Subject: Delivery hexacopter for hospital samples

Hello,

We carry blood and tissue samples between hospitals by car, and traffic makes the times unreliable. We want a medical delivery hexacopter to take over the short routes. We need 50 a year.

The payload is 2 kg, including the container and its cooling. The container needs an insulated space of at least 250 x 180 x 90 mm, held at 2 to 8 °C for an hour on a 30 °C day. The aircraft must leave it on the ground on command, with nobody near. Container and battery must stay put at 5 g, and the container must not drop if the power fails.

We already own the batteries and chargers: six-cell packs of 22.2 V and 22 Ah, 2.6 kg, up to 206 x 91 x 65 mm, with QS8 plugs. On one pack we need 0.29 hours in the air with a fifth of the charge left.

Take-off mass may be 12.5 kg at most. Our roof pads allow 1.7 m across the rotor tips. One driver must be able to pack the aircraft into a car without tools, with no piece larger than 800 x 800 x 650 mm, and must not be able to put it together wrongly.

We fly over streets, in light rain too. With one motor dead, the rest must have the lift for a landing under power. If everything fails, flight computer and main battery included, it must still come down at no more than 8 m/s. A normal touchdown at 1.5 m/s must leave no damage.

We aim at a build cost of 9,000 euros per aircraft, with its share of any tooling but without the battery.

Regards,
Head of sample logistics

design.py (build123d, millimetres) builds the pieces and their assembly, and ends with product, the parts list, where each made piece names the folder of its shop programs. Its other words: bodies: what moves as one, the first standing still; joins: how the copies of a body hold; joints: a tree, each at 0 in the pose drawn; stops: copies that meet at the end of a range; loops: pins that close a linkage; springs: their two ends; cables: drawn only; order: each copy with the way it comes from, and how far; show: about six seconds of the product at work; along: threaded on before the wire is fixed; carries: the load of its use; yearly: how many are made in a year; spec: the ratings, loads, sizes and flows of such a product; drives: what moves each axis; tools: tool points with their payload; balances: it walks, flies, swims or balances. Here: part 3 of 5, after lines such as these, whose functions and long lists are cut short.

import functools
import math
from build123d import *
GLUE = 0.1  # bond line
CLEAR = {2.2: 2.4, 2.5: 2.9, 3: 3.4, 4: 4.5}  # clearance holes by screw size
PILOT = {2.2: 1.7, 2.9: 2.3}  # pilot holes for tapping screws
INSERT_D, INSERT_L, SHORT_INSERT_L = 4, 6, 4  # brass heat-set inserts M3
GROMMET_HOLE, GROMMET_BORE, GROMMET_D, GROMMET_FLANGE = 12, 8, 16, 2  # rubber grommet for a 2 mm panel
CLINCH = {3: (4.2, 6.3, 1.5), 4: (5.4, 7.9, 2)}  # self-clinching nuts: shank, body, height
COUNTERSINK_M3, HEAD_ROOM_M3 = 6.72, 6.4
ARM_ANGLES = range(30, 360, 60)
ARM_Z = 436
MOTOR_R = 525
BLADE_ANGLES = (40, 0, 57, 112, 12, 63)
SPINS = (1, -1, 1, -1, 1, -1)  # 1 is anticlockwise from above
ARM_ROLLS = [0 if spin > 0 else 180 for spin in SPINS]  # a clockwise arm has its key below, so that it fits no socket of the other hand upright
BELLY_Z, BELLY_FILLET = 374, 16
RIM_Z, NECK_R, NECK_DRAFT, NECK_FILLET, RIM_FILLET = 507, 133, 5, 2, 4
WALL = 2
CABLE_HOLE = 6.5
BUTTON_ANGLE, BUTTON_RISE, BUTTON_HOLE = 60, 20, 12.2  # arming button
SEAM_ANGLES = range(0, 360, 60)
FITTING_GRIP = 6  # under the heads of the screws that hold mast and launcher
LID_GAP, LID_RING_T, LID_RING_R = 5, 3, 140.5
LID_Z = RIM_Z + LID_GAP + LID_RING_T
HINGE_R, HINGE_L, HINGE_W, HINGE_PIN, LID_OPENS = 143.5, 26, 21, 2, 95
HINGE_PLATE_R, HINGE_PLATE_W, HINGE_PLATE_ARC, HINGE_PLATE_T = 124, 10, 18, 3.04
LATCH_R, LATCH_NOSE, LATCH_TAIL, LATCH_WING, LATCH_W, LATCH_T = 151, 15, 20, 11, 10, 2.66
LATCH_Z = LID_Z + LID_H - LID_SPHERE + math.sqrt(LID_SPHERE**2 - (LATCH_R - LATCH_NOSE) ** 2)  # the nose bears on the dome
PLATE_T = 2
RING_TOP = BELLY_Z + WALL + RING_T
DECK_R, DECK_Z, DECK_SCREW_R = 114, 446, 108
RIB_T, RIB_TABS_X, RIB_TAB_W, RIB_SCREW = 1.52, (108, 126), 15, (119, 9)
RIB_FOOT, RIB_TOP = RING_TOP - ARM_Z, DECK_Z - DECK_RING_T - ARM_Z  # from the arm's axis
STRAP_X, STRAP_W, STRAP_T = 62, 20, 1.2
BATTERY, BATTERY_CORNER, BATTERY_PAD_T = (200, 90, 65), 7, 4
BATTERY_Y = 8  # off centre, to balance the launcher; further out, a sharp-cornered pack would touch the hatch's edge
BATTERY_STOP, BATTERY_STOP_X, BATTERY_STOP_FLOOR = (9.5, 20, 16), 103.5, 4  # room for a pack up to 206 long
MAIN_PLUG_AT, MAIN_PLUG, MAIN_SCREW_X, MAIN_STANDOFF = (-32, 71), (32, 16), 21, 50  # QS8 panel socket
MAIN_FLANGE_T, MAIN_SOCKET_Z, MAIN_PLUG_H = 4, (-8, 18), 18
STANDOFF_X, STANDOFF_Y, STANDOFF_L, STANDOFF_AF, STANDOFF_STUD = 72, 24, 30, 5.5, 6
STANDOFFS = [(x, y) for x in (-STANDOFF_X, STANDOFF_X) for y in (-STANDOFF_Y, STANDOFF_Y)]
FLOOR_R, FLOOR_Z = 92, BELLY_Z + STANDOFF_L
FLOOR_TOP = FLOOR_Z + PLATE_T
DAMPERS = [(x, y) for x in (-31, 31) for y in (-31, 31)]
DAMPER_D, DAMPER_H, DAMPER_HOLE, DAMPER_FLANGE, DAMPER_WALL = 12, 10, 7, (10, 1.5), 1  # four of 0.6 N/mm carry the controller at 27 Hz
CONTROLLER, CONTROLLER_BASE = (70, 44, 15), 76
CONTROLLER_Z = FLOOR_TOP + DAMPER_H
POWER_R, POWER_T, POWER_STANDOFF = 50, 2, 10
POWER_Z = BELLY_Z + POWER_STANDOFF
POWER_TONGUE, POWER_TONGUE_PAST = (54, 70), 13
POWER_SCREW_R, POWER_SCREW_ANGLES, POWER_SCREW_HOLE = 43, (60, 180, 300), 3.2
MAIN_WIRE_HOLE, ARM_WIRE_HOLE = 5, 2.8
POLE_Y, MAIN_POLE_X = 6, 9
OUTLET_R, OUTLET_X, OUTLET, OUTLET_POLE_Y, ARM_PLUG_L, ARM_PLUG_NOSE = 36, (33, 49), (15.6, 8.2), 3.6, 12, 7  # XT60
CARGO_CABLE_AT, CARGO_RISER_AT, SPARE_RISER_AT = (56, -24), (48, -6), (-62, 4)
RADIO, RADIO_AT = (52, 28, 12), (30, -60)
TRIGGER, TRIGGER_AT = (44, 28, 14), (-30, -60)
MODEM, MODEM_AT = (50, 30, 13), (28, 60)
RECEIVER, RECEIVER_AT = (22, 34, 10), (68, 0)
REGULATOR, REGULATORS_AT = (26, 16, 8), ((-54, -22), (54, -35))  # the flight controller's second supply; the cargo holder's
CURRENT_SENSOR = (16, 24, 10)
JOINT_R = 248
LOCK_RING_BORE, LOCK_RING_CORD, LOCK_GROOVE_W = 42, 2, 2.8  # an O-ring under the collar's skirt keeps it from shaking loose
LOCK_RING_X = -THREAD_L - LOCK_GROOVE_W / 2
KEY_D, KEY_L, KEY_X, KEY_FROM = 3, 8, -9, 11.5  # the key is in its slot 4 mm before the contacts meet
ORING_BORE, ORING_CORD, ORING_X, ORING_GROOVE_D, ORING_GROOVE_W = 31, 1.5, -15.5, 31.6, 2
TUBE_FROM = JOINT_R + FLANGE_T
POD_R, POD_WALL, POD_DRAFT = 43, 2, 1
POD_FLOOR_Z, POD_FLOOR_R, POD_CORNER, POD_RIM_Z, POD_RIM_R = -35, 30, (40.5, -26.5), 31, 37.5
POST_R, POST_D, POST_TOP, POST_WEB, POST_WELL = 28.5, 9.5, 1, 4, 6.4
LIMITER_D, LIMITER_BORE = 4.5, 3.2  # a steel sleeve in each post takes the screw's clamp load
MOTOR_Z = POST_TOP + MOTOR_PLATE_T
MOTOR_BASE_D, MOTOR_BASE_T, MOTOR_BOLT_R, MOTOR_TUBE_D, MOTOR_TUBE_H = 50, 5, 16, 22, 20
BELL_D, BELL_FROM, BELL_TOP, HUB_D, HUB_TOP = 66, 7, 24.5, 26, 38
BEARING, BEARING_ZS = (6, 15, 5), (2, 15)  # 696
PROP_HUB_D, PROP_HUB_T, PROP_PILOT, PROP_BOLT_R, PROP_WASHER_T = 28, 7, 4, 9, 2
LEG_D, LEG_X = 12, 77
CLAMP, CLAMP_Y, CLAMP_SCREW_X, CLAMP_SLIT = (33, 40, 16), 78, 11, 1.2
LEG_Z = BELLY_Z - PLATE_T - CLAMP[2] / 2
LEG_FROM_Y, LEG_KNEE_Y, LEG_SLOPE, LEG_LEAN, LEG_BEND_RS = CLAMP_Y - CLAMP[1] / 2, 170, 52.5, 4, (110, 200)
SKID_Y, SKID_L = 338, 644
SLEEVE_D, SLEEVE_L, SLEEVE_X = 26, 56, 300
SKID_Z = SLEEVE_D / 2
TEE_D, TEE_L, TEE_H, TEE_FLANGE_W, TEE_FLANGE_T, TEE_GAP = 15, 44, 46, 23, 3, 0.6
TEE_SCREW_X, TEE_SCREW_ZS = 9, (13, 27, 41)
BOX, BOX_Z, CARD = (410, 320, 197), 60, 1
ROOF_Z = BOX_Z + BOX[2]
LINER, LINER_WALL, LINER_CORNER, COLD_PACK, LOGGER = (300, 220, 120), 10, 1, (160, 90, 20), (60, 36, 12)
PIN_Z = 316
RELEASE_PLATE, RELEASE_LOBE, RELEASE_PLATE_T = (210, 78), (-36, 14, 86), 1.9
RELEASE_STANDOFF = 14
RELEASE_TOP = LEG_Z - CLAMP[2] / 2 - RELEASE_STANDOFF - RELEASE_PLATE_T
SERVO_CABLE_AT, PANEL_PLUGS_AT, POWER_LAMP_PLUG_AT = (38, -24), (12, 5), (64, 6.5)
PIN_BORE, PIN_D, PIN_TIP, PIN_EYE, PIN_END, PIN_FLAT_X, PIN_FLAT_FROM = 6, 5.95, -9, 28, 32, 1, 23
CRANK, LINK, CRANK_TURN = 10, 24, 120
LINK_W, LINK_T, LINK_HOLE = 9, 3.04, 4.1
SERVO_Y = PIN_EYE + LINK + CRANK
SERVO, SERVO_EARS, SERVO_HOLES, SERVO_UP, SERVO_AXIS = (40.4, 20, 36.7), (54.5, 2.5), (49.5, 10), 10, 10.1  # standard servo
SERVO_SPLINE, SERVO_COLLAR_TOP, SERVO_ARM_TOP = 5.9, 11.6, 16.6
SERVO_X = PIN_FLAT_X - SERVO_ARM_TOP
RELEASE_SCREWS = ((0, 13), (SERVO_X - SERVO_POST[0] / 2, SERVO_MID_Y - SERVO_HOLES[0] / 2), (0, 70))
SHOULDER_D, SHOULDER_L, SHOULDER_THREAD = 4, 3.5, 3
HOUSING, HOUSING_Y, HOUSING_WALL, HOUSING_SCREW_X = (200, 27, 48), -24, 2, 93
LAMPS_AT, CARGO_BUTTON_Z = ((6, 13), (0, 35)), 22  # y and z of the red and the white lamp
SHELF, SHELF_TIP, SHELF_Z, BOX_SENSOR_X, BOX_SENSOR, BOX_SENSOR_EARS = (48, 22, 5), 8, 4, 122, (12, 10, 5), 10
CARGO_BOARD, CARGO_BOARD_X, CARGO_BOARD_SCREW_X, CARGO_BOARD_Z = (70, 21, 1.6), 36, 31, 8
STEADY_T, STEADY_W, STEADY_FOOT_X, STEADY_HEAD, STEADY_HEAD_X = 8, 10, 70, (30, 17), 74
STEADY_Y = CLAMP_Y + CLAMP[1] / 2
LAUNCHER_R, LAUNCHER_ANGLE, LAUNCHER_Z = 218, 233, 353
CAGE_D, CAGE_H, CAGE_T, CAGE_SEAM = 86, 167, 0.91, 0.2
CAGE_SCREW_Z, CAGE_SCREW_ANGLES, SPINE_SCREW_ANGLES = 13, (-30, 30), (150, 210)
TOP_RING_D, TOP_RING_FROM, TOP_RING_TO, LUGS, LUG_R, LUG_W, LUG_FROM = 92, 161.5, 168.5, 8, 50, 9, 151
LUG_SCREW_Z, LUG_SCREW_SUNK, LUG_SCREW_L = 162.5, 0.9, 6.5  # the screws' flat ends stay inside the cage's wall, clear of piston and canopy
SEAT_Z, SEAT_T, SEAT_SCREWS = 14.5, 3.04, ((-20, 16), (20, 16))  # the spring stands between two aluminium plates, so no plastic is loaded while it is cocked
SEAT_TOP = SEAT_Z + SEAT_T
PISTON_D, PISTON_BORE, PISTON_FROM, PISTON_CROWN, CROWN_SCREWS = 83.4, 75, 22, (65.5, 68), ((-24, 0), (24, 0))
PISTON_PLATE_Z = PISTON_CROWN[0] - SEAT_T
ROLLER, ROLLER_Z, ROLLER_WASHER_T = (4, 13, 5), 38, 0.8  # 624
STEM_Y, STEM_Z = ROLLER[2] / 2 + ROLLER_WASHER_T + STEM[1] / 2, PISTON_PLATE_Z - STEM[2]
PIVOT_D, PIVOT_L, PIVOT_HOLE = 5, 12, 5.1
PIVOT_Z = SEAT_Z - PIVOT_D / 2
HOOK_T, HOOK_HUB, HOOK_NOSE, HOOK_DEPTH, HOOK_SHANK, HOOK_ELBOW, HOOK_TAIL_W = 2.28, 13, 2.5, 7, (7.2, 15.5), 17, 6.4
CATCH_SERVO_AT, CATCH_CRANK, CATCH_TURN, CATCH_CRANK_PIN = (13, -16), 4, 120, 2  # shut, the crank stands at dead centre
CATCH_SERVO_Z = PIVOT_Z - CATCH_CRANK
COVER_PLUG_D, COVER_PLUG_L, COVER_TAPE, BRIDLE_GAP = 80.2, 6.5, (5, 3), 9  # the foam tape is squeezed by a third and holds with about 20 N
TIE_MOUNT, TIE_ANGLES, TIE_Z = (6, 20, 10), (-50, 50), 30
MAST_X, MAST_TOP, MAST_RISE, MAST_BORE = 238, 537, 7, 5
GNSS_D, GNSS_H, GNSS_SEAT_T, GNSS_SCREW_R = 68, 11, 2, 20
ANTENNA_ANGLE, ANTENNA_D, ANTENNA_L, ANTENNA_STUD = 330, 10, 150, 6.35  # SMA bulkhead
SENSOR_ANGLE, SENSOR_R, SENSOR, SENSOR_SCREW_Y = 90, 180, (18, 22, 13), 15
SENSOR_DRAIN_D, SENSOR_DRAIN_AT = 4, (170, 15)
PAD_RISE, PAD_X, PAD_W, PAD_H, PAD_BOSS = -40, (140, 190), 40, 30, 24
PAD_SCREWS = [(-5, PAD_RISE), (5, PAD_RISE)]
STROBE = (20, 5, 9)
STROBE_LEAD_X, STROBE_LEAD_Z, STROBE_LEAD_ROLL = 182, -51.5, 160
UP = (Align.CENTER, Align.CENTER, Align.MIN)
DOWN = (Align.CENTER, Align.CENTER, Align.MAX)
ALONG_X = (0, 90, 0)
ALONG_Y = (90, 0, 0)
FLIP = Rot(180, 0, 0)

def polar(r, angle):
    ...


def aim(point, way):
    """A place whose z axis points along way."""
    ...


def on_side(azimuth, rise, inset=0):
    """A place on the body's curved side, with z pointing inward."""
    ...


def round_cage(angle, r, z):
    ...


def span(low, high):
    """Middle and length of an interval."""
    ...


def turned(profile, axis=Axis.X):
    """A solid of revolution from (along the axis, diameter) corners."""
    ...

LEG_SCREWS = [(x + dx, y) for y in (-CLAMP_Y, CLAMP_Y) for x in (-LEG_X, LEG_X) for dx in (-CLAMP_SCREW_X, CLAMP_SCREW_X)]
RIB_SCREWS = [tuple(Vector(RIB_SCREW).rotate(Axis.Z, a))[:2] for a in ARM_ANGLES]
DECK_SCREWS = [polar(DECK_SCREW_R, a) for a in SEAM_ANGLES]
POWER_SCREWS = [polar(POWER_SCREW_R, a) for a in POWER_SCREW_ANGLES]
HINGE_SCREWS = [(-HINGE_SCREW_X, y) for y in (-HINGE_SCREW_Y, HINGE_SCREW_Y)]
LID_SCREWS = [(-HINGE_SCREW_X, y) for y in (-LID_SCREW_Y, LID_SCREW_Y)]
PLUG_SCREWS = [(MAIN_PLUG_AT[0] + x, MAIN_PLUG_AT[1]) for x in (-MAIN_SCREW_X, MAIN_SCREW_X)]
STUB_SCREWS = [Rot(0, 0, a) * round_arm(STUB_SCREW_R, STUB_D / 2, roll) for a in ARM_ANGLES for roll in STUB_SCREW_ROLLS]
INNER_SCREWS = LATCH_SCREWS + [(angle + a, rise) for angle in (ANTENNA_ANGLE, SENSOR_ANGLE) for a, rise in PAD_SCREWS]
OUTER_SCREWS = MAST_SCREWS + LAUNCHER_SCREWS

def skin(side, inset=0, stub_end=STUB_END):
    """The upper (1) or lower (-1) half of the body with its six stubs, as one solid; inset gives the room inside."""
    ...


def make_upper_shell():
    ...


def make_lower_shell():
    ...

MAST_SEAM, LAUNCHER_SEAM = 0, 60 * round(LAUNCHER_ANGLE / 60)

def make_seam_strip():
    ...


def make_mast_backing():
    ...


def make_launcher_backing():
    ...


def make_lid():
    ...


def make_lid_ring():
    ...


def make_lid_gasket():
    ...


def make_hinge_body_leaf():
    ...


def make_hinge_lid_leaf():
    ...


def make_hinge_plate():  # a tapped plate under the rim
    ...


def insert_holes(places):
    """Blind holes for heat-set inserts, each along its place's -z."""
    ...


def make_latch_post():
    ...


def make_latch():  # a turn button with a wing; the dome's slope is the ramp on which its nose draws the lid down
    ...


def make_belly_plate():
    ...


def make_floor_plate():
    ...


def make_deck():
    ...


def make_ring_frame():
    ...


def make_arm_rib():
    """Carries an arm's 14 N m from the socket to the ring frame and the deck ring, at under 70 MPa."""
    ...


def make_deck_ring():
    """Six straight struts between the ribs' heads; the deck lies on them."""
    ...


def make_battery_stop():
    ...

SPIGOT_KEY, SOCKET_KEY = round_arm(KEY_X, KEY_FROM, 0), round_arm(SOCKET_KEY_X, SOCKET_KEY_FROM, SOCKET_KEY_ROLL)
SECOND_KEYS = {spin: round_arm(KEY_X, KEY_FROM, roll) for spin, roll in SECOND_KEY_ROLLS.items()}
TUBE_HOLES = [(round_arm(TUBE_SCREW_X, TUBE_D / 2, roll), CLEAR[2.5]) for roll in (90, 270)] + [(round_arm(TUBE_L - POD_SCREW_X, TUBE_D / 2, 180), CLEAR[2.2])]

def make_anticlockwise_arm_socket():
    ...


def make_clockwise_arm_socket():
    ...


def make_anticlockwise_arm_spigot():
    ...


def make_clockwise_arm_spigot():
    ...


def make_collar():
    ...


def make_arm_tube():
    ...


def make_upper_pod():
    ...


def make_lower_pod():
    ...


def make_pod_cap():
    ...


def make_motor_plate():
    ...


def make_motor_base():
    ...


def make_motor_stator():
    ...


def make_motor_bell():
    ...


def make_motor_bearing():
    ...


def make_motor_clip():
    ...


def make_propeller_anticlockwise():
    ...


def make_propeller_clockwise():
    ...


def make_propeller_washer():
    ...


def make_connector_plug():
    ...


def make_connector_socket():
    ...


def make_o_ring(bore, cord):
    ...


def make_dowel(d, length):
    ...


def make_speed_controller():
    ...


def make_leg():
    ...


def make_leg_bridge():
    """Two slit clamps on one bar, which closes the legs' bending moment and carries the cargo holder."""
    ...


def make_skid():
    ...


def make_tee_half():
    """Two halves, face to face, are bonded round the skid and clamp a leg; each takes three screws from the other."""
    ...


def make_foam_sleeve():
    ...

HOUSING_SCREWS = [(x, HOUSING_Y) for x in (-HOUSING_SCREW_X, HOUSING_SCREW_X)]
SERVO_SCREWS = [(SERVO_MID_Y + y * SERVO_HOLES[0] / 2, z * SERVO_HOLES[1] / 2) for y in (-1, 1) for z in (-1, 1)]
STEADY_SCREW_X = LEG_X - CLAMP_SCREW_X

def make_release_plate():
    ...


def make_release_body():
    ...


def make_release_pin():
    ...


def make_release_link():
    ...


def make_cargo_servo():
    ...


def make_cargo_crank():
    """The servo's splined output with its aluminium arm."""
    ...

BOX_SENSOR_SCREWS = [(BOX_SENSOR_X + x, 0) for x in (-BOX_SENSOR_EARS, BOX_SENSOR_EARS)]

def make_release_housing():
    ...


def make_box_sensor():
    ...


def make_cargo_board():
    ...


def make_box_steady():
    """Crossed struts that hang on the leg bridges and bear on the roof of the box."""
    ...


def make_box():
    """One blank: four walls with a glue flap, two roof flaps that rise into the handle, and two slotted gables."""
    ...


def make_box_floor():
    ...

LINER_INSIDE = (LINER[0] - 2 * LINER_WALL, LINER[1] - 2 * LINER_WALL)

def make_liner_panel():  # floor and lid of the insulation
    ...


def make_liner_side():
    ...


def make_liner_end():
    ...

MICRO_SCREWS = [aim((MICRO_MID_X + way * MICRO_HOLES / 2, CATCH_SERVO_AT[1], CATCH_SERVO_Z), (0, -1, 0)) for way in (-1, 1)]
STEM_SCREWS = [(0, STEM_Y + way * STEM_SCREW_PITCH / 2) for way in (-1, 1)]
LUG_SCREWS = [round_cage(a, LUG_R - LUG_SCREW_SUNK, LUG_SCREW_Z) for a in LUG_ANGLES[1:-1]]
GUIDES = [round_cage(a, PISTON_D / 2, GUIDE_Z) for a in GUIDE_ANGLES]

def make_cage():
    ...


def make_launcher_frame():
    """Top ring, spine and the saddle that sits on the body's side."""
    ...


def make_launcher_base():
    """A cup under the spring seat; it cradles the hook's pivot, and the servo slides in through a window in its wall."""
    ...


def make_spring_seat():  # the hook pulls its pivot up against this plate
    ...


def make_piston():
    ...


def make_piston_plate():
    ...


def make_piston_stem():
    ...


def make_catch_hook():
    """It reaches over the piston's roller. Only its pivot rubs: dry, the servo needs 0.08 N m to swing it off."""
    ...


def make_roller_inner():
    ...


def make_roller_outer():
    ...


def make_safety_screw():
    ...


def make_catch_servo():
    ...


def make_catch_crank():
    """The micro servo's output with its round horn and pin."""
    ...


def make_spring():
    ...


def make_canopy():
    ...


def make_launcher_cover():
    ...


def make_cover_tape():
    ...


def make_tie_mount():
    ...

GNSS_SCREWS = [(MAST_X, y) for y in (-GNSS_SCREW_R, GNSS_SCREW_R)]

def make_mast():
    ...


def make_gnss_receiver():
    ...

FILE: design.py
def belly_pad(boss):
    """A block that sits under the root of a stub."""
    x, length = span(*PAD_X)
    with BuildPart() as pad:
        with BuildSketch(Plane.XY.offset(BELLY_Z - ARM_Z)):
            with Locations((x, 0)):
                RectangleRounded(length, PAD_W, 5)
        extrude(amount=PAD_H)
        with BuildSketch(Plane.XY.offset(BELLY_Z - ARM_Z + 8)):  # hollow toward the stub
            with Locations((PAD_X[1] - 13, 0)):
                RectangleRounded(22, PAD_W - 4, 3)
        extrude(amount=PAD_H, mode=Mode.SUBTRACT)
        with Locations(on_side(0, PAD_RISE)):
            if boss:
                Cylinder(ANTENNA_D / 2 + 2, boss, align=DOWN)
            Cylinder(CABLE_HOLE / 2, 2 * PAD_BOSS + 4, mode=Mode.SUBTRACT)
        with Locations(Rot(0, 0, -ARM_ANGLES[0])):
            add(skin(-1), mode=Mode.SUBTRACT)
        add(insert_holes([on_side(*at) for at in PAD_SCREWS]), mode=Mode.SUBTRACT)
    return pad.part


def make_antenna_mount():
    with BuildPart() as mount:
        add(belly_pad(PAD_BOSS))
        with Locations(aim((STROBE_LEAD_X, -PAD_W / 2, STROBE_LEAD_Z), (0, -1, 0))):  # the strobe's leads
            Hole(CLEAR[3] / 2, PAD_W / 4)
    return mount.part


def make_sensor_mount():
    with BuildPart() as mount:
        add(belly_pad(0))
        with Locations(*[(SENSOR_R, y, BELLY_Z - ARM_Z) for y in (-SENSOR_SCREW_Y, SENSOR_SCREW_Y)]):
            Hole(PILOT[2.2] / 2, 6)
        with Locations((*SENSOR_DRAIN_AT, BELLY_Z - ARM_Z)):  # lets rain out of the hollow, beside the rangefinder
            Hole(SENSOR_DRAIN_D / 2)
    return mount.part


ANTENNA_STUD_L = PAD_BOSS + WALL + 6


def make_antenna():
    with BuildPart() as antenna:
        add(turned([(-ANTENNA_STUD_L, 0), (-ANTENNA_STUD_L, ANTENNA_STUD), (0, ANTENNA_STUD), (0, ANTENNA_D + 1), (22, ANTENNA_D + 1), (24, ANTENNA_D), (ANTENNA_L, ANTENNA_D - 1), (ANTENNA_L, 0)], Axis.Z))
        fillet(antenna.edges().sort_by(Axis.Z)[-1], 2)
    return antenna.part


def make_rangefinder():
    with BuildPart() as sensor:
        add(unit_case(SENSOR))
        with BuildSketch():
            SlotCenterToCenter(2 * SENSOR_SCREW_Y, 7, rotation=90)
            with GridLocations(0, 2 * SENSOR_SCREW_Y, 1, 2):
                Circle(CLEAR[2.2] / 2, mode=Mode.SUBTRACT)
        extrude(amount=2)
        with Locations((0, -5, SENSOR[2]), (0, 5, SENSOR[2])):  # lenses
            Hole(4, 1)
    return sensor.part


def unit_case(size, corner=2):
    """The case of a bought unit, standing on z = 0."""
    with BuildPart() as case:
        with BuildSketch():
            RectangleRounded(*size[:2], corner)
        extrude(amount=size[2])
        chamfer(case.edges().group_by(Axis.Z)[-1], corner / 3)
    return case.part


def make_flight_controller():
    with BuildPart() as controller:
        with BuildSketch():
            RectangleRounded(CONTROLLER_BASE, CONTROLLER_BASE, 7)
            with Locations(*DAMPERS):
                Circle(DAMPER_HOLE / 2, mode=Mode.SUBTRACT)
        extrude(amount=PLATE_T)
        with Locations((0, 0, PLATE_T)):
            add(unit_case(CONTROLLER, 3))
        with Locations((0, 0, PLATE_T + CONTROLLER[2])):
            add(unit_case((38, 38, 6), 3))  # the heated inertial unit
            with GridLocations(54, 12, 2, 3):  # sockets
                Box(4.5, 9, 8, mode=Mode.SUBTRACT)
    return controller.part


def make_current_sensor():  # a Hall sensor round the battery's plus lead
    with BuildPart() as sensor:
        add(unit_case(CURRENT_SENSOR))
        Hole(4.5)
    return sensor.part


def power_outline():
    with BuildSketch() as outline:
        Circle(POWER_R)
        with Locations((MAIN_PLUG_AT[0], MAIN_PLUG_AT[1] + POWER_TONGUE_PAST - POWER_TONGUE[1] / 2)):
            RectangleRounded(*POWER_TONGUE, 8)
    return outline.sketch


def make_power_board():
    with BuildPart() as board:
        with BuildSketch():
            add(power_outline())
            with Locations(*POWER_SCREWS, *PLUG_SCREWS):
                Circle(POWER_SCREW_HOLE / 2, mode=Mode.SUBTRACT)
            with Locations(MAIN_PLUG_AT):  # plated holes for the heavy wires
                with GridLocations(2 * MAIN_POLE_X, 0, 2, 1):
                    Circle(MAIN_WIRE_HOLE / 2, mode=Mode.SUBTRACT)
            with PolarLocations(OUTLET_R, len(ARM_ANGLES), ARM_ANGLES[0]):
                with GridLocations(0, 2 * OUTLET_POLE_Y, 1, 2):
                    Circle(ARM_WIRE_HOLE / 2, mode=Mode.SUBTRACT)
        extrude(amount=POWER_T)
    return board.part


def make_battery_strap():
    width, height = BATTERY[1], BATTERY[2] + BATTERY_PAD_T + PLATE_T
    with BuildPart() as strap:
        with BuildSketch(Plane.YZ):
            with Locations((0, height / 2)):
                RectangleRounded(width + 2 * STRAP_T, height + 2 * STRAP_T, STRAP_T)
                Rectangle(width, height, mode=Mode.SUBTRACT)
        extrude(amount=STRAP_W / 2, both=True)
        with Locations((0, 0, height + STRAP_T)):  # buckle
            Box(STRAP_W + 4, 14, 3, align=UP)
    return strap.part


def make_battery_pad():
    with BuildPart() as pad:
        with BuildSketch():
            RectangleRounded(STRAP_W, BATTERY[1] - 4, 2)
        extrude(amount=BATTERY_PAD_T)
    return pad.part


def make_main_socket():
    low, high = MAIN_SOCKET_Z
    with BuildPart() as socket:
        with BuildSketch():
            SlotOverall(2 * MAIN_SCREW_X + 10, MAIN_PLUG[1] + 2)
            with GridLocations(2 * MAIN_SCREW_X, 0, 2, 1):
                Circle(CLEAR[3] / 2, mode=Mode.SUBTRACT)
        extrude(amount=MAIN_FLANGE_T)
        with BuildSketch(Plane.XY.offset(low)):
            RectangleRounded(*MAIN_PLUG, 2)
        extrude(amount=high - low)
        with Locations((0, 0, high)):
            Box(MAIN_PLUG[0] - 3, MAIN_PLUG[1] - 3, 14, align=DOWN, mode=Mode.SUBTRACT)
    return socket.part


def make_main_plug():
    with BuildPart() as plug:
        add(unit_case((*MAIN_PLUG, MAIN_PLUG_H)))
        Box(MAIN_PLUG[0] - 2.96, MAIN_PLUG[1] - 2.96, 13.5, align=DOWN)  # its sprung contacts grip
    return plug.part


def outlet_section(inset):
    """The keyed section of an XT60, lying on z = 0."""
    with BuildSketch(Plane.YZ.offset(OUTLET_X[1])) as section:
        with Locations((0, OUTLET[1] / 2)):
            Rectangle(OUTLET[0] - 2 * inset, OUTLET[1] - 2 * inset)
        chamfer(section.vertices().group_by(Axis.X)[-1], 2 - inset / 2)
    return section.sketch


def make_arm_outlet():
    with BuildPart() as outlet:
        extrude(outlet_section(0), amount=OUTLET_X[0] - OUTLET_X[1])
        extrude(outlet_section(1), amount=-ARM_PLUG_NOSE - 0.5, mode=Mode.SUBTRACT)
        with Locations((OUTLET_R, -OUTLET_POLE_Y), (OUTLET_R, OUTLET_POLE_Y)):
            Cylinder((ARM_WIRE_HOLE - GLUE) / 2, POWER_T + 1, align=DOWN)
    return outlet.part


def make_arm_plug():
    with BuildPart() as plug:
        extrude(outlet_section(0.2), amount=ARM_PLUG_L)
        extrude(outlet_section(0.98), amount=-ARM_PLUG_NOSE)  # its sprung contacts grip
    return plug.part


BUTTON_BARREL = 12  # barrel thread, major diameter
BUTTON_HEAD = 14  # head diameter
BUTTON_HEAD_H = 1.5  # head height
BUTTON_BUTTON = 9  # button diameter
BUTTON_RAISE = 0.3  # how far the button stands above the head
BUTTON_TRAVEL = 1.5  # button travel
BUTTON_THREAD_L = 12  # threaded length behind the panel's front
BUTTON_DEPTH = 18  # depth behind the panel's front, without the tabs
BUTTON_TABS = [[-2.5, 0], [2.5, 0]]  # tabs' places, x and y
BUTTON_TAB_L = 5  # tab length
BUTTON_NUT = 14  # nut across flats
BUTTON_PANEL = 2  # panel thickness for which the nut is drawn


def make_button_body():
    with BuildPart() as body:
        with Locations((0, 0, BUTTON_HEAD_H / 2)):
            Cylinder(BUTTON_HEAD / 2, BUTTON_HEAD_H)
        chamfer(body.edges().sort_by(Axis.Z)[-1], 0.8)
        with Locations((0, 0, -BUTTON_THREAD_L / 2)):
            Cylinder(BUTTON_BARREL / 2, BUTTON_THREAD_L)
        with Locations((0, 0, -BUTTON_DEPTH / 2)):
            Cylinder(BUTTON_BARREL / 2 - 1, BUTTON_DEPTH)  # plastic switch block
        with Locations(*[(x, y, -BUTTON_DEPTH - BUTTON_TAB_L / 2) for x, y in BUTTON_TABS]):
            Box(0.5, 2.2, BUTTON_TAB_L)
        with Locations(*[Location((x, y, -BUTTON_DEPTH - BUTTON_TAB_L + 2), (0, 90, 0)) for x, y in BUTTON_TABS]):
            Cylinder(0.6, 1, mode=Mode.SUBTRACT)
        with Locations((0, 0, BUTTON_HEAD_H - 2.6 - BUTTON_TRAVEL)):
            Cylinder(BUTTON_BUTTON / 2 + 0.1, 9, align=(Align.CENTER, Align.CENTER, Align.MIN), mode=Mode.SUBTRACT)
    return body.part


def make_button_button():
    with BuildPart() as button:
        with Locations((0, 0, BUTTON_HEAD_H - 2.5)):
            Cylinder(BUTTON_BUTTON / 2, 2.5 + BUTTON_RAISE, align=(Align.CENTER, Align.CENTER, Align.MIN))
        fillet(button.edges().sort_by(Axis.Z)[-1], 0.25)
    return button.part


def make_button_nut():
    with BuildPart() as nut:
        with BuildSketch(Plane.XY.offset(-BUTTON_PANEL)):
            RegularPolygon(BUTTON_NUT / 2, 6, major_radius=False)
            Circle(BUTTON_BARREL / 2 + 0.04, mode=Mode.SUBTRACT)
        extrude(amount=-3)
    return nut.part


def make_lamp():
    with BuildPart() as lamp:
        Cylinder(3.8 / 2, 1, align=UP)
        Cylinder(3 / 2, 5.16, align=UP)
        fillet(lamp.edges().sort_by(Axis.Z)[-1], 1.4)
        Box(3, 0.5, 4, align=DOWN)
    return lamp.part


# ---------------------------------------------------------------- standard parts

ROUND_HEADS = {2.5: (4.7, 1.4, 1.5), 3: (5.7, 1.65, 2), 4: (7.6, 2.2, 2.5)}  # ISO 7380: across, high, key
CAP_HEADS = {3: (5.5, 3, 2.5), 4: (7, 4, 3)}  # ISO 4762
WASHER_T = 0.5
PAN_HEADS = {2.2: (4.2, 1.8), 2.9: (5.5, 2.4)}
CONE_END, FLAT_END = 0.2, 0.65  # ISO 1478 forms C and F, in diameters


def keyed_screw(profile, top, key, depth):
    with BuildPart() as screw:
        add(turned(profile, Axis.Z))
        with BuildSketch(Plane.XY.offset(top)):
            RegularPolygon(key / 2, 6, major_radius=False)
        extrude(amount=-depth, mode=Mode.SUBTRACT)
    return screw.part


def shank(d, length):
    return [(-length, 0), (-length, 0.76 * d), (0.12 * d - length, d)]


@functools.cache
def make_button_screw(d, length):
    head, high, key = ROUND_HEADS[d]
    return keyed_screw([*shank(d, length), (0, d), (0, head), (0.15 * high, head), (0.4 * high, 0.91 * head), (0.75 * high, 0.7 * head), (high, 0.42 * head), (high, 0)], high, key, 0.6 * high)


@functools.cache
def make_cap_screw(d, length):
    head, high, key = CAP_HEADS[d]
    return keyed_screw([*shank(d, length), (0, d), (0, head), (0.9 * high, head), (high, 0.9 * head), (high, 0)], high, key, 0.55 * high)


def make_countersunk_screw():
    return keyed_screw([*shank(3, 6), ((3 - COUNTERSINK_M3) / 2, 3), (0, COUNTERSINK_M3), (0, 0)], 0, 2, 1.3)


def make_shoulder_screw():
    return keyed_screw([*shank(3, SHOULDER_THREAD), (0, 3), (0, SHOULDER_D), (SHOULDER_L, SHOULDER_D), (SHOULDER_L, 7), (SHOULDER_L + 2.2, 7), (SHOULDER_L + 2.5, 6.4), (SHOULDER_L + 2.5, 0)], SHOULDER_L + 2.5, 2, 1.5)


@functools.cache
def make_tapping_screw(d, length, end=CONE_END):
    head, high = PAN_HEADS[d]
    with BuildPart() as screw:
        add(turned([(-length, 0), (-length, end * d), (0.8 * d - length, d), (0, d), (0, head), (0.58 * high, head), (high, 0.66 * head), (high, 0)], Axis.Z))
        with BuildSketch(Plane.XY.offset(high)):
            for angle in (0, 90):
                Rectangle(0.55 * head, 0.13 * head, rotation=angle)
        extrude(amount=-high / 2, mode=Mode.SUBTRACT)
    return screw.part


def make_insert(length):
    return turned([(0, 3), (0, INSERT_D), (-length, INSERT_D), (-length, 3)], Axis.Z)


def make_grommet():
    with BuildPart() as grommet:
        with Locations((0, 0, GROMMET_FLANGE / 2), (0, 0, -PLATE_T - GROMMET_FLANGE / 2)):
            Cylinder(GROMMET_D / 2, GROMMET_FLANGE)
        fillet(grommet.edges().filter_by(GeomType.CIRCLE), 0.8)
        Cylinder(GROMMET_HOLE / 2, PLATE_T, align=DOWN)
        Hole(GROMMET_BORE / 2)
    return grommet.part


def make_clinch_nut(d):
    neck, body, high = CLINCH[d]
    return turned([(-0.9, d), (-0.9, neck), (0, neck), (0, body), (high, body), (high, d)], Axis.Z)


def make_washer(bore, outside, high=WASHER_T):
    return turned([(0, bore), (0, outside), (high, outside), (high, bore)], Axis.Z)


def make_panel_nut(d, across, high):
    with BuildPart() as nut:
        with BuildSketch():
            RegularPolygon(across / 2, 6, major_radius=False)
            Circle(d / 2, mode=Mode.SUBTRACT)
        extrude(amount=high)
    return nut.part


def make_standoff(length, stud=0):
    with BuildPart() as standoff:
        with BuildSketch():
            RegularPolygon(STANDOFF_AF / 2, 6, major_radius=False)
        extrude(amount=length)
        with Locations((0, 0, length)):
            Hole(3 / 2, 8 if stud else length)
        if stud:
            Cylinder(3 / 2, stud, align=DOWN)
    return standoff.part


def make_damper():  # a hollow ball with a neck and a flange at each end, which are pushed through the plates
    (flange, lip), end = DAMPER_FLANGE, DAMPER_H / 2
    outside = [(end + PLATE_T + lip, flange - 2), (end + PLATE_T, flange), (end + PLATE_T, DAMPER_HOLE), (end, DAMPER_HOLE), (end, flange - 1), (end / 2, DAMPER_D)]
    inside = [(end + PLATE_T + lip, DAMPER_HOLE - 3), (end - DAMPER_WALL, DAMPER_HOLE - 3), (end - DAMPER_WALL, flange - 2), (end / 2, DAMPER_D - 2 * DAMPER_WALL)]
    half = inside[::-1] + outside
    return turned([(end + z, d) for z, d in half] + [(end - z, d) for z, d in half[::-1]], Axis.Z)


# ---------------------------------------------------------------- places

BODY = Pos(0, 0, ARM_Z)
ARMS = [Rot(0, 0, a) * BODY for a in ARM_ANGLES]
JOINTS = [arm * Pos(JOINT_R, 0, 0) * Rot(roll, 0, 0) for arm, roll in zip(ARMS, ARM_ROLLS)]
TUBES = [arm * Pos(TUBE_FROM, 0, 0) for arm in ARMS]
PODS = [arm * Pos(MOTOR_R, 0, 0) for arm in ARMS]
MOTORS = [pod * Pos(0, 0, MOTOR_Z) for pod in PODS]
ROTORS = [motor * Rot(0, 0, blade - a) for motor, blade, a in zip(MOTORS, BLADE_ANGLES, ARM_ANGLES)]
PROPELLERS = [rotor * Pos(0, 0, HUB_TOP) for rotor in ROTORS]
STRIP_ANGLES = [a for a in SEAM_ANGLES if a not in (MAST_SEAM, LAUNCHER_SEAM)]
HINGE = Pos(-HINGE_R, 0, RIM_Z + LID_GAP / 2)
LATCH = Pos(LATCH_R, 0, LATCH_Z)
SIDES = [Rot(0, 0, 0), Rot(0, 0, 180)]
LEG_TOPS = [(side, way) for side in SIDES for way in (-1, 1)]
TEE_HALVES = [side * Pos(way * LEG_X, -SKID_Y, SKID_Z) * Rot(-LEG_LEAN, 0, 0) * half for side, way in LEG_TOPS for half in SIDES]
RELEASE = Pos(0, 0, PIN_Z)
SERVO_PLACE = Plane((SERVO_X, SERVO_Y, PIN_Z), x_dir=(0, 1, 0), z_dir=(1, 0, 0)).location

HOUSING_PLACE = Pos(0, HOUSING_Y, RELEASE_TOP - HOUSING[2])
LINER_PLACE = Pos(0, 0, BOX_Z + CARD)
LINER_MIDDLE = LINER_PLACE * Pos(0, 0, LINER_WALL + LINER[2] / 2)
LAUNCHER = Rot(0, 0, LAUNCHER_ANGLE) * Pos(LAUNCHER_R, 0, LAUNCHER_Z)
CATCH_SERVO = LAUNCHER * Plane((*CATCH_SERVO_AT, CATCH_SERVO_Z), x_dir=(1, 0, 0), z_dir=(0, 1, 0)).location
PIVOT = LAUNCHER * Pos(0, 0, PIVOT_Z) * Rot(*ALONG_Y)
ROLLER_PLACE = LAUNCHER * Pos(0, ROLLER[2] / 2, ROLLER_Z) * Rot(*ALONG_Y)
ANTENNA_PAD, SENSOR_PAD = Rot(0, 0, ANTENNA_ANGLE) * BODY, Rot(0, 0, SENSOR_ANGLE) * BODY
ANTENNA = BODY * on_side(ANTENNA_ANGLE, PAD_RISE, -PAD_BOSS) * FLIP
RANGEFINDER = SENSOR_PAD * Pos(SENSOR_R, 0, BELLY_Z - ARM_Z) * FLIP
BUTTONS = [BODY * on_side(BUTTON_ANGLE, BUTTON_RISE) * FLIP, HOUSING_PLACE * aim((HOUSING[0] / 2, 0, CARGO_BUTTON_Z), (1, 0, 0))]
LAMPS = [HOUSING_PLACE * aim((HOUSING_WALL + 1 - HOUSING[0] / 2, y, z), (-1, 0, 0)) for y, z in LAMPS_AT]
BOX_SENSOR_PLACE = HOUSING_PLACE * Pos(BOX_SENSOR_X, 0, SHELF_Z + SHELF[2])
CURRENT_SENSOR_AT = (MAIN_PLUG_AT[0] - MAIN_POLE_X, MAIN_PLUG_AT[1])
DECK_TOP = DECK_Z + PLATE_T
BOARD_TOP = POWER_Z + POWER_T
OUTLETS = [Rot(0, 0, a) * Pos(0, 0, BOARD_TOP) for a in ARM_ANGLES]
MAIN_SOCKET = Pos(*MAIN_PLUG_AT, BOARD_TOP + MAIN_STANDOFF)
MAIN_PLUG_PLACE = MAIN_SOCKET * Pos(0, 0, MAIN_SOCKET_Z[1])
UNDER_BELLY = BELLY_Z - PLATE_T


def from_above(points, z):
    return [Pos(*at, z) for at in points]


def from_below(points, z):
    return [Pos(*at, z) * FLIP for at in points]


# Screws, nuts, inserts and grommets that go in one by one; each comes in along its own z axis.
FASTENERS = {
    "Stub screw": [BODY * place for place in STUB_SCREWS],
    "Tube screw": [tube * place for tube in TUBES for place, _ in TUBE_HOLES[:2]],
    "Pod screw": [tube * TUBE_HOLES[2][0] for tube in TUBES],
    "Key pin": [joint * key for joint, spin in zip(JOINTS, SPINS) for key in (SPIGOT_KEY, SECOND_KEYS[spin], SOCKET_KEY)],
    "Motor screw": [pod * place for pod in PODS for place in from_below([polar(MOTOR_BOLT_R, a) for a in range(0, 360, 90)], POST_TOP)],
    "Motor plate screw": [pod * place for pod in PODS for place in from_below([polar(POST_R, a) for a in range(45, 360, 90)], POST_TOP - POST_WEB)],
    "Post sleeve": [pod * place for pod in PODS for place in from_above([polar(POST_R, a) for a in range(45, 360, 90)], POST_TOP - POST_WEB)],
    "Propeller screw": [prop * place for prop in PROPELLERS for place in from_above([polar(PROP_BOLT_R, a) for a in range(45, 360, 90)], PROP_HUB_T + PROP_WASHER_T)],
    "Ring nut": from_above(LEG_SCREWS, RING_TOP),
    "Frame nut": [place for at in RIB_SCREWS for place in (Pos(*at, RING_TOP + RIB_T), Pos(*at, ARM_Z + RIB_TOP - RIB_T) * FLIP)] + from_below(DECK_SCREWS, ARM_Z + RIB_TOP),
    "Belly screw": from_below(RIB_SCREWS, UNDER_BELLY),
    "Rib screw": from_above(RIB_SCREWS, DECK_Z),
    "Deck screw": from_above([at for k, at in enumerate(DECK_SCREWS) if k % 3], DECK_TOP),
    "Stop screw": from_above(DECK_SCREWS[::3], DECK_TOP + BATTERY_STOP_FLOOR),
    "Board screw": from_below(POWER_SCREWS + PLUG_SCREWS, UNDER_BELLY) + from_above(POWER_SCREWS, BOARD_TOP),
    "Standoff screw": from_below(STANDOFFS, RELEASE_TOP) + from_above(STANDOFFS, FLOOR_TOP) + from_above(PLUG_SCREWS, BOARD_TOP + MAIN_STANDOFF + MAIN_FLANGE_T),
    "Fitting insert": [BODY * on_side(*at) for at in INNER_SCREWS] + [BODY * on_side(*at, WALL + GLUE) * FLIP for at in OUTER_SCREWS] + [LATCH] + from_above(HOUSING_SCREWS, RELEASE_TOP),
    "Fitting screw": [BODY * on_side(*at, WALL + 0.04) for at in INNER_SCREWS],
    "Backing screw": [BODY * on_side(*at, -FITTING_GRIP) * FLIP for at in OUTER_SCREWS],
    "Receiver screw": from_below(GNSS_SCREWS, MAST_TOP),
    "Hinge screw": from_above(HINGE_SCREWS, RIM_Z + LID_GAP / 2),
    "Lid washer": from_above(LID_SCREWS, LID_Z),
    "Lid screw": from_above(LID_SCREWS, LID_Z + WASHER_T),
    "Leg screw": from_below(LEG_SCREWS, UNDER_BELLY - CLAMP[2]),
    "Steady screw": [side * aim((way * STEADY_SCREW_X, -STEADY_Y - STEADY_T, LEG_Z), (0, -1, 0)) for side, way in LEG_TOPS],
    "Tee screw": [half * aim((TEE_SCREW_X, -TEE_GAP / 2 - TEE_FLANGE_T, z), (0, -1, 0)) for half in TEE_HALVES for z in TEE_SCREW_ZS],
    "Release screw": from_above([*RELEASE_SCREWS, *HOUSING_SCREWS], RELEASE_TOP + RELEASE_PLATE_T),
    "Servo screw": [RELEASE * aim((SERVO_X + SERVO_EARS[1], *at), (1, 0, 0)) for at in SERVO_SCREWS],
    "Shoulder screw": [RELEASE * aim((PIN_FLAT_X, y, 0), (1, 0, 0)) for y in (PIN_EYE, PIN_EYE + LINK)] + [LATCH] + [LAUNCHER * guide for guide in GUIDES],
    "Piston insert": [LAUNCHER * guide for guide in GUIDES],
    "Small screw": (
        [HOUSING_PLACE * Pos(CARGO_BOARD_X + way * CARGO_BOARD_SCREW_X, 0, CARGO_BOARD_Z + CARGO_BOARD[2]) for way in (-1, 1)]
        + [RANGEFINDER * Pos(0, way * SENSOR_SCREW_Y, 2) for way in (-1, 1)]
    ),
    "Sensor screw": [HOUSING_PLACE * place for place in from_above(BOX_SENSOR_SCREWS, SHELF_Z + SHELF[2] + 2)],
    "Catch servo screw": [LAUNCHER * place for place in MICRO_SCREWS],
    "Seat screw": [LAUNCHER * place for place in from_above(SEAT_SCREWS, SEAT_TOP)],
    "Lug screw": [LAUNCHER * place for place in LUG_SCREWS],
    "Cage screw": [LAUNCHER * round_cage(a, CAGE_D / 2, CAGE_SCREW_Z) for a in CAGE_SCREW_ANGLES],
    "Spine screw": [LAUNCHER * round_cage(a, TOP_RING_D / 2, CAGE_SCREW_Z) for a in SPINE_SCREW_ANGLES],
    "Grommet": from_above([CARGO_CABLE_AT], BELLY_Z) + from_above([CARGO_CABLE_AT, SERVO_CABLE_AT], RELEASE_TOP + PLATE_T),
    "Piston screw": [LAUNCHER * place for place in from_above(CROWN_SCREWS, PISTON_CROWN[1])],
    "Stem screw": [LAUNCHER * place for place in from_above(STEM_SCREWS, PISTON_CROWN[0])],
    "Roller washer": [ROLLER_PLACE * Pos(0, 0, -ROLLER_WASHER_T)],
    "Roller screw": [ROLLER_PLACE * Pos(0, 0, ROLLER[2])],
    "Safety screw": [LAUNCHER * Pos(0, STEM_Y, 0) * FLIP],
}


def copies(places, piece):
    return [place * piece for place in (FASTENERS[places] if isinstance(places, str) else places)]


if __name__ == "__main__":
    assembly = Compound(children=[
        BODY * make_lower_shell(),  # Lower shell
        BODY * make_upper_shell(),  # Upper shell
        Pos(0, 0, UNDER_BELLY) * make_belly_plate(),  # Belly plate
        Pos(0, 0, BELLY_Z + WALL) * make_ring_frame(),  # Ring frame
        *copies("Ring nut", make_clinch_nut(4)),  # Ring nut
        *copies(ARMS, make_arm_rib()),  # Arm rib
        Pos(0, 0, ARM_Z + RIB_TOP) * make_deck_ring(),  # Deck ring
        *copies("Rib screw", make_button_screw(3, 6)),  # Rib screw
        *copies("Frame nut", make_clinch_nut(3)),  # Frame nut
        *copies("Belly screw", make_button_screw(3, 10)),  # Belly screw
        Pos(0, 0, DECK_Z) * make_deck(),  # Deck
        *copies("Deck screw", make_button_screw(3, 6)),  # Deck screw
        *copies([side * Pos(0, 0, DECK_TOP) for side in SIDES], make_battery_stop()),  # Battery stop
        *copies("Stop screw", make_button_screw(3, 10)),  # Stop screw
        *copies([Rot(0, 0, a) * BODY for a in STRIP_ANGLES], make_seam_strip()),  # Seam strip
        Rot(0, 0, MAST_SEAM) * BODY * make_mast_backing(),  # Mast backing
        Rot(0, 0, LAUNCHER_SEAM) * BODY * make_launcher_backing(),  # Launcher backing
        *copies("Backing screw", make_button_screw(3, 14)),  # Backing screw
        *copies("Fitting insert", make_insert(INSERT_L)),  # Fitting insert
        *copies("Fitting screw", make_button_screw(3, 8)),  # Fitting screw
        Pos(0, 0, RIM_Z) * make_lid_gasket(),  # Lid gasket
        HINGE * make_hinge_body_leaf(),  # Hinge body leaf
        HINGE * make_hinge_lid_leaf(),  # Hinge lid leaf
        Pos(0, 0, RIM_Z - WALL - HINGE_PLATE_T) * make_hinge_plate(),  # Hinge plate
        *copies("Hinge screw", make_button_screw(2.5, 8)),  # Hinge screw
        *copies("Lid washer", make_washer(2.7, 6)),  # Lid washer
        *copies("Lid screw", make_button_screw(2.5, 6)),  # Lid screw
        Pos(0, 0, LID_Z - LID_RING_T) * make_lid_ring(),  # Lid ring
        Pos(0, 0, LID_Z) * make_lid(),  # Lid
        BODY * make_latch_post(),  # Latch post
        LATCH * make_latch(),  # Latch
        LATCH * Pos(0, 0, LATCH_T) * make_washer(4.3, 9),  # Wave washer
        *copies("Shoulder screw", make_shoulder_screw()),  # Shoulder screw
        *copies(JOINTS[::2], make_anticlockwise_arm_socket()),  # Anticlockwise arm socket
        *copies(JOINTS[1::2], make_clockwise_arm_socket()),  # Clockwise arm socket
        *copies("Stub screw", make_button_screw(2.5, 6)),  # Stub screw
        *copies(JOINTS, make_connector_socket()),  # Connector socket
        *copies(JOINTS, make_connector_plug()),  # Connector plug
        *copies(JOINTS[::2], make_anticlockwise_arm_spigot()),  # Anticlockwise arm spigot
        *copies(JOINTS[1::2], make_clockwise_arm_spigot()),  # Clockwise arm spigot
        *copies("Key pin", make_dowel(KEY_D, KEY_L)),  # Key pin
        *copies([joint * Pos(ORING_X, 0, 0) * Rot(*ALONG_X) for joint in JOINTS], make_o_ring(ORING_BORE, ORING_CORD)),  # Arm seal
        *copies([joint * Pos(LOCK_RING_X, 0, 0) * Rot(*ALONG_X) for joint in JOINTS], make_o_ring(LOCK_RING_BORE, LOCK_RING_CORD)),  # Collar lock ring
        *copies(JOINTS, make_collar()),  # Collar
        *copies(TUBES, make_arm_tube()),  # Arm tube
        *copies("Tube screw", make_button_screw(2.5, 4)),  # Tube screw
        *copies(PODS, make_lower_pod()),  # Lower pod
        *copies(PODS, make_upper_pod()),  # Upper pod
        *copies("Pod screw", make_tapping_screw(2.2, 6.5)),  # Pod screw
        *copies([pod * Pos(0, 0, POD_RIM_Z) for pod in PODS], make_pod_cap()),  # Pod cap
        *copies([pod * Pos(0, 0, POD_FLOOR_Z + POD_WALL) for pod in PODS], make_speed_controller()),  # Speed controller
        *copies([pod * Pos(0, 0, POST_TOP) for pod in PODS], make_motor_plate()),  # Motor plate
        *copies("Motor plate screw", make_cap_screw(3, 8)),  # Motor plate screw
        *copies("Post sleeve", make_washer(LIMITER_BORE, LIMITER_D, POST_WEB)),  # Post sleeve
        *copies("Motor screw", make_button_screw(4, 8)),  # Motor screw
        *copies(MOTORS, make_motor_base()),  # Motor base
        *copies(MOTORS, make_motor_stator()),  # Motor stator
        *copies([motor * Pos(0, 0, z) for motor in MOTORS for z in BEARING_ZS], make_motor_bearing()),  # Motor bearing
        *copies(ROTORS, make_motor_bell()),  # Motor bell
        *copies([rotor * Pos(0, 0, 1.22) for rotor in ROTORS], make_motor_clip()),  # Motor clip
        *copies(PROPELLERS[::2], make_propeller_anticlockwise()),  # Anticlockwise propeller
        *copies(PROPELLERS[1::2], make_propeller_clockwise()),  # Clockwise propeller
        *copies([prop * Pos(0, 0, PROP_HUB_T) for prop in PROPELLERS], make_propeller_washer()),  # Propeller washer
        *copies("Propeller screw", make_button_screw(3, 14)),  # Propeller screw
        *copies([side * Pos(LEG_X, 0, LEG_Z) for side in SIDES[::-1]], make_leg_bridge()),  # Leg bridge
        *copies("Leg screw", make_cap_screw(4, 25)),  # Leg screw
        *copies([side * Pos(way * LEG_X, -CLAMP_Y, LEG_Z) for side, way in LEG_TOPS], make_leg()),  # Leg
        *copies(TEE_HALVES, make_tee_half()),  # Tee half
        *copies("Tee screw", make_tapping_screw(2.2, 9.5)),  # Tee screw
        *copies([side * Pos(0, -SKID_Y, SKID_Z) for side in SIDES], make_skid()),  # Skid
        *copies([side * Pos(way * SLEEVE_X, -SKID_Y, SKID_Z) for side, way in LEG_TOPS], make_foam_sleeve()),  # Foam sleeve
        *copies([side * Pos(0, -STEADY_Y, ROOF_Z) * Rot(*ALONG_Y) for side in SIDES], make_box_steady()),  # Box steady
        *copies("Steady screw", make_button_screw(3, 14)),  # Steady screw
        *copies(from_below(STANDOFFS, UNDER_BELLY - CLAMP[2]), make_standoff(RELEASE_STANDOFF, STANDOFF_STUD)),  # Release standoff
        *copies(from_above(STANDOFFS, BELLY_Z), make_standoff(STANDOFF_L, STANDOFF_STUD)),  # Floor standoff
        *copies("Standoff screw", make_button_screw(3, 8)),  # Standoff screw
        Pos(0, 0, RELEASE_TOP) * make_release_plate(),  # Release plate
        *copies("Grommet", make_grommet()),  # Grommet
        RELEASE * make_release_body(),  # Release body
        *copies("Release screw", make_button_screw(3, 8)),  # Release screw
        RELEASE * make_release_pin(),  # Release pin
        SERVO_PLACE * Pos(-CRANK - LINK / 2, 0, SERVO_ARM_TOP + (SHOULDER_L - LINK_T) / 2) * make_release_link(),  # Release link
        SERVO_PLACE * make_cargo_servo(),  # Cargo servo
        SERVO_PLACE * make_cargo_crank(),  # Cargo crank
        *copies("Servo screw", make_cap_screw(3, 8)),  # Servo screw
        HOUSING_PLACE * make_release_housing(),  # Release housing
        HOUSING_PLACE * Pos(CARGO_BOARD_X, 0, CARGO_BOARD_Z) * make_cargo_board(),  # Cargo board
        *copies("Small screw", make_tapping_screw(2.2, 6.5)),  # Small screw
        LAMPS[0] * make_lamp(),  # Release lamp
        LAMPS[1] * make_lamp(),  # Power lamp
        BOX_SENSOR_PLACE * make_box_sensor(),  # Box sensor
        *copies("Sensor screw", make_tapping_screw(2.2, 6.5)),  # Sensor screw
        *copies(BUTTONS, make_button_body()),  # Push button
        *copies(BUTTONS, make_button_button()),  # Button cap
        *copies([BUTTONS[0] * Pos(0, 0, -0.35), BUTTONS[1]], make_button_nut()),  # Button nut
        Pos(0, 0, BOX_Z) * make_box(),  # Box
        Pos(0, 0, BOX_Z) * make_box_floor(),  # Box floor
        *copies([LINER_PLACE, LINER_PLACE * Pos(0, 0, LINER_WALL + LINER[2])], make_liner_panel()),  # Liner panel
        *copies([LINER_MIDDLE * side * Pos(0, -LINER_INSIDE[1] / 2, 0) * Rot(*ALONG_Y) for side in SIDES], make_liner_side()),  # Liner side
        *copies([LINER_MIDDLE * side * Rot(0, 0, 90) * Pos(0, -LINER_INSIDE[0] / 2, 0) * Rot(*ALONG_Y) for side in SIDES], make_liner_end()),  # Liner end
        *copies([LINER_PLACE * Pos(way * 82, 0, LINER_WALL) * Rot(0, 0, 90) for way in (-1, 1)], unit_case(COLD_PACK, 9)),  # Cold pack
        LINER_PLACE * Pos(0, 0, LINER_WALL) * unit_case(LOGGER),  # Temperature logger
        LAUNCHER * make_launcher_frame(),  # Launcher frame
        LAUNCHER * make_cage(),  # Cage
        LAUNCHER * make_launcher_base(),  # Launcher base
        *copies("Cage screw", make_tapping_screw(2.9, 6.5)),  # Cage screw
        *copies("Spine screw", make_tapping_screw(2.9, 9.5)),  # Spine screw
        *copies("Lug screw", make_tapping_screw(2.2, LUG_SCREW_L, FLAT_END)),  # Lug screw
        LAUNCHER * Pos(0, 0, SEAT_Z) * make_spring_seat(),  # Spring seat
        *copies("Seat screw", make_tapping_screw(2.9, 9.5)),  # Seat screw
        LAUNCHER * Pos(0, 0, SEAT_TOP) * make_spring(),  # Launcher spring
        LAUNCHER * make_piston(),  # Piston
        *copies("Piston insert", make_insert(SHORT_INSERT_L)),  # Piston insert
        LAUNCHER * Pos(0, 0, PISTON_PLATE_Z) * make_piston_plate(),  # Piston plate
        *copies("Piston screw", make_countersunk_screw()),  # Piston screw
        LAUNCHER * Pos(0, STEM_Y, STEM_Z) * make_piston_stem(),  # Piston stem
        *copies("Stem screw", make_button_screw(3, 10)),  # Stem screw
        *copies("Roller washer", make_washer(4.3, 9, ROLLER_WASHER_T)),  # Roller washer
        ROLLER_PLACE * make_roller_inner(),  # Roller inner ring
        ROLLER_PLACE * make_roller_outer(),  # Roller outer ring
        *copies("Roller screw", make_cap_screw(4, 12)),  # Roller screw
        *copies("Safety screw", make_safety_screw()),  # Safety screw
        PIVOT * Pos(0, 0, -HOOK_T / 2) * make_catch_hook(),  # Catch hook
        PIVOT * Pos(0, 0, -PIVOT_L / 2) * make_dowel(PIVOT_D, PIVOT_L),  # Hook pivot
        CATCH_SERVO * make_catch_servo(),  # Catch servo
        CATCH_SERVO * make_catch_crank(),  # Catch crank
        *copies("Catch servo screw", make_tapping_screw(2.2, 9.5)),  # Catch servo screw
        LAUNCHER * Pos(0, 0, PISTON_CROWN[1]) * make_canopy(),  # Canopy
        LAUNCHER * Pos(0, 0, TOP_RING_TO) * make_launcher_cover(),  # Launcher cover
        LAUNCHER * Pos(0, 0, TOP_RING_TO - COVER_PLUG_L) * make_cover_tape(),  # Cover tape
        *copies([LAUNCHER * Rot(0, 0, a) * Pos(0, 0, TIE_Z) for a in TIE_ANGLES], make_tie_mount()),  # Tie mount
        BODY * make_mast(),  # Mast
        Pos(MAST_X, 0, MAST_TOP + GNSS_SEAT_T) * make_gnss_receiver(),  # Satellite receiver
        *copies("Receiver screw", make_button_screw(3, 6)),  # Receiver screw
        ANTENNA_PAD * make_antenna_mount(),  # Antenna mount
        ANTENNA * make_antenna(),  # Antenna
        BODY * on_side(ANTENNA_ANGLE, PAD_RISE, WALL + 0.12) * make_panel_nut(ANTENNA_STUD, 8, 2),  # Antenna nut
        ANTENNA_PAD * Pos(PAD_X[1] - 5 - STROBE[0] / 2, -PAD_W / 2, BELLY_Z - ARM_Z + 8) * Rot(*ALONG_Y) * unit_case((STROBE[0], STROBE[2], STROBE[1])),  # Strobe
        SENSOR_PAD * make_sensor_mount(),  # Sensor mount
        RANGEFINDER * make_rangefinder(),  # Rangefinder
        *copies(from_above(POWER_SCREWS + PLUG_SCREWS, BELLY_Z), make_standoff(POWER_STANDOFF)),  # Board standoff
        Pos(0, 0, POWER_Z) * make_power_board(),  # Power board
        *copies(OUTLETS, make_arm_outlet()),  # Arm outlet
        *copies(OUTLETS, make_arm_plug()),  # Arm plug
        *copies(from_above(PLUG_SCREWS, BOARD_TOP), make_standoff(MAIN_STANDOFF, STANDOFF_STUD)),  # Socket standoff
        *copies("Board screw", make_button_screw(3, 6)),  # Board screw
        Pos(0, 0, FLOOR_Z) * make_floor_plate(),  # Floor plate
        *copies(from_above(DAMPERS, FLOOR_TOP), make_damper()),  # Damper
        Pos(0, 0, CONTROLLER_Z) * make_flight_controller(),  # Flight controller
        Pos(*RADIO_AT, FLOOR_TOP) * unit_case(RADIO),  # Telemetry radio
        Pos(*TRIGGER_AT, FLOOR_TOP) * unit_case(TRIGGER),  # Parachute trigger
        Pos(*MODEM_AT, FLOOR_TOP) * unit_case(MODEM),  # Cellular modem
        Pos(*RECEIVER_AT, FLOOR_TOP) * unit_case(RECEIVER),  # Control receiver
        *copies(from_above(REGULATORS_AT, FLOOR_TOP), unit_case(REGULATOR)),  # Regulator
        Pos(*CURRENT_SENSOR_AT, BOARD_TOP) * make_current_sensor(),  # Current sensor
        *copies([Pos(way * STRAP_X, BATTERY_Y, DECK_TOP) for way in (-1, 1)], make_battery_pad()),  # Battery pad
        Pos(0, BATTERY_Y, DECK_TOP + BATTERY_PAD_T) * unit_case(BATTERY, BATTERY_CORNER),  # Battery
        *copies([Pos(way * STRAP_X, BATTERY_Y, DECK_Z) for way in (-1, 1)], make_battery_strap()),  # Battery strap
        MAIN_SOCKET * make_main_socket(),  # Main socket
        MAIN_PLUG_PLACE * make_main_plug(),  # Main plug
    ])


# ---------------------------------------------------------------- product

X, Y, Z = Vector(1, 0, 0), Vector(0, 1, 0), Vector(0, 0, 1)
HERE = Location()
GREY, BLACK, WHITE = "#8c877c paint", "#1c1c1c plastic", "white plastic"
ANODISED = "black anodised"
SIX = range(1, len(ARM_ANGLES) + 1)


def point(place, at=(0, 0, 0)):
    return [round(v, 3) for v in (place * Pos(at)).position]


def direction(place, way):
    return [round(v, 5) for v in ((place * Pos(way)).position - place.position).normalized()]


def named(piece, *numbers):
    return [f"{piece}-{n}" for n in numbers or (1,)]


def set_of(k, count):
    """The numbers of the k-th set of count copies."""
    return range((k - 1) * count + 1, k * count + 1)


def handed(piece, k):
    """The k-th arm's copy of a piece that is made in two hands."""
    return f"{'Anticlockwise' if SPINS[k - 1] > 0 else 'Clockwise'} {piece}-{(k + 1) // 2}"


def propeller(k):
    return handed("propeller", k)


def made(folder, material, finish, **more):
    return {"folder": folder, "material": material, "finish": finish, **more}


def bought(name, material, finish, grams, **more):
    return {"bought": name, "material": material, "finish": finish, "grams": grams, **more}


def thread(d, pitch, start, end, male=False):
    return {"male": male, "d": d, "pitch": pitch, "from": list(start), "to": list(end)}


def tapped(d, pitch, points, z0, z1):
    return [thread(d, pitch, (*at, z0), (*at, z1)) for at in points]


MOTOR = "brushless outrunner motor 6008, 340 KV, 24 slots, 28 magnets, 6S, 900 W"
HINGE_UNIT = "stop hinge 26 x 25, stainless, one leaf with ears, one tapped M2.5, stops at 95 degrees"
CARGO_SERVO = "hobby servo standard 60 g, digital, metal gears, 5 V, 2 N m, with position output and aluminium arm"
CATCH_SERVO_UNIT = "hobby servo micro 20 g, steel gears, 23 x 12 x 27, 7.4 V, 0.5 N m, with round horn"
BUTTON = "panel push button 12 mm, momentary, flush, 2 A"
WHIP = "whip antenna 868 MHz with SMA bulkhead"
HINGE_TAPS = [(HINGE_R + x, y) for x, y in LID_SCREWS]
ALUMINIUM, SHEET_ALUMINIUM, STRONG_ALUMINIUM, LAMINATE = "aluminium 6061-T6", "aluminium 5052-H32", "aluminium 7075-T6", "phenolic laminate"

PIECES = {
    "Lower shell": made("lower_shell", "ABS", GREY),
    "Upper shell": made("upper_shell", "ABS", GREY),
    "Belly plate": made("belly_plate", LAMINATE, BLACK),
    "Ring frame": made("ring_frame", SHEET_ALUMINIUM, ANODISED),
    "Arm rib": made("arm_rib", SHEET_ALUMINIUM, "aluminium"),
    "Deck ring": made("deck_ring", SHEET_ALUMINIUM, "aluminium"),
    "Seam strip": made("seam_strip", "PA12", BLACK),
    "Mast backing": made("mast_backing", "PA12", BLACK),
    "Launcher backing": made("launcher_backing", "PA12", BLACK),
    "Battery stop": made("battery_stop", "PA12", BLACK),
    "Hinge plate": made("hinge_plate", ALUMINIUM, "aluminium"),
    "Deck": made("deck", LAMINATE, BLACK),
    "Floor plate": made("floor_plate", LAMINATE, BLACK),
    "Lid": made("lid", "ASA", WHITE),
    "Lid ring": made("lid_ring", "ASA", BLACK),
    "Latch post": made("latch_post", "PA12", BLACK),
    "Latch": made("latch", SHEET_ALUMINIUM, ANODISED),
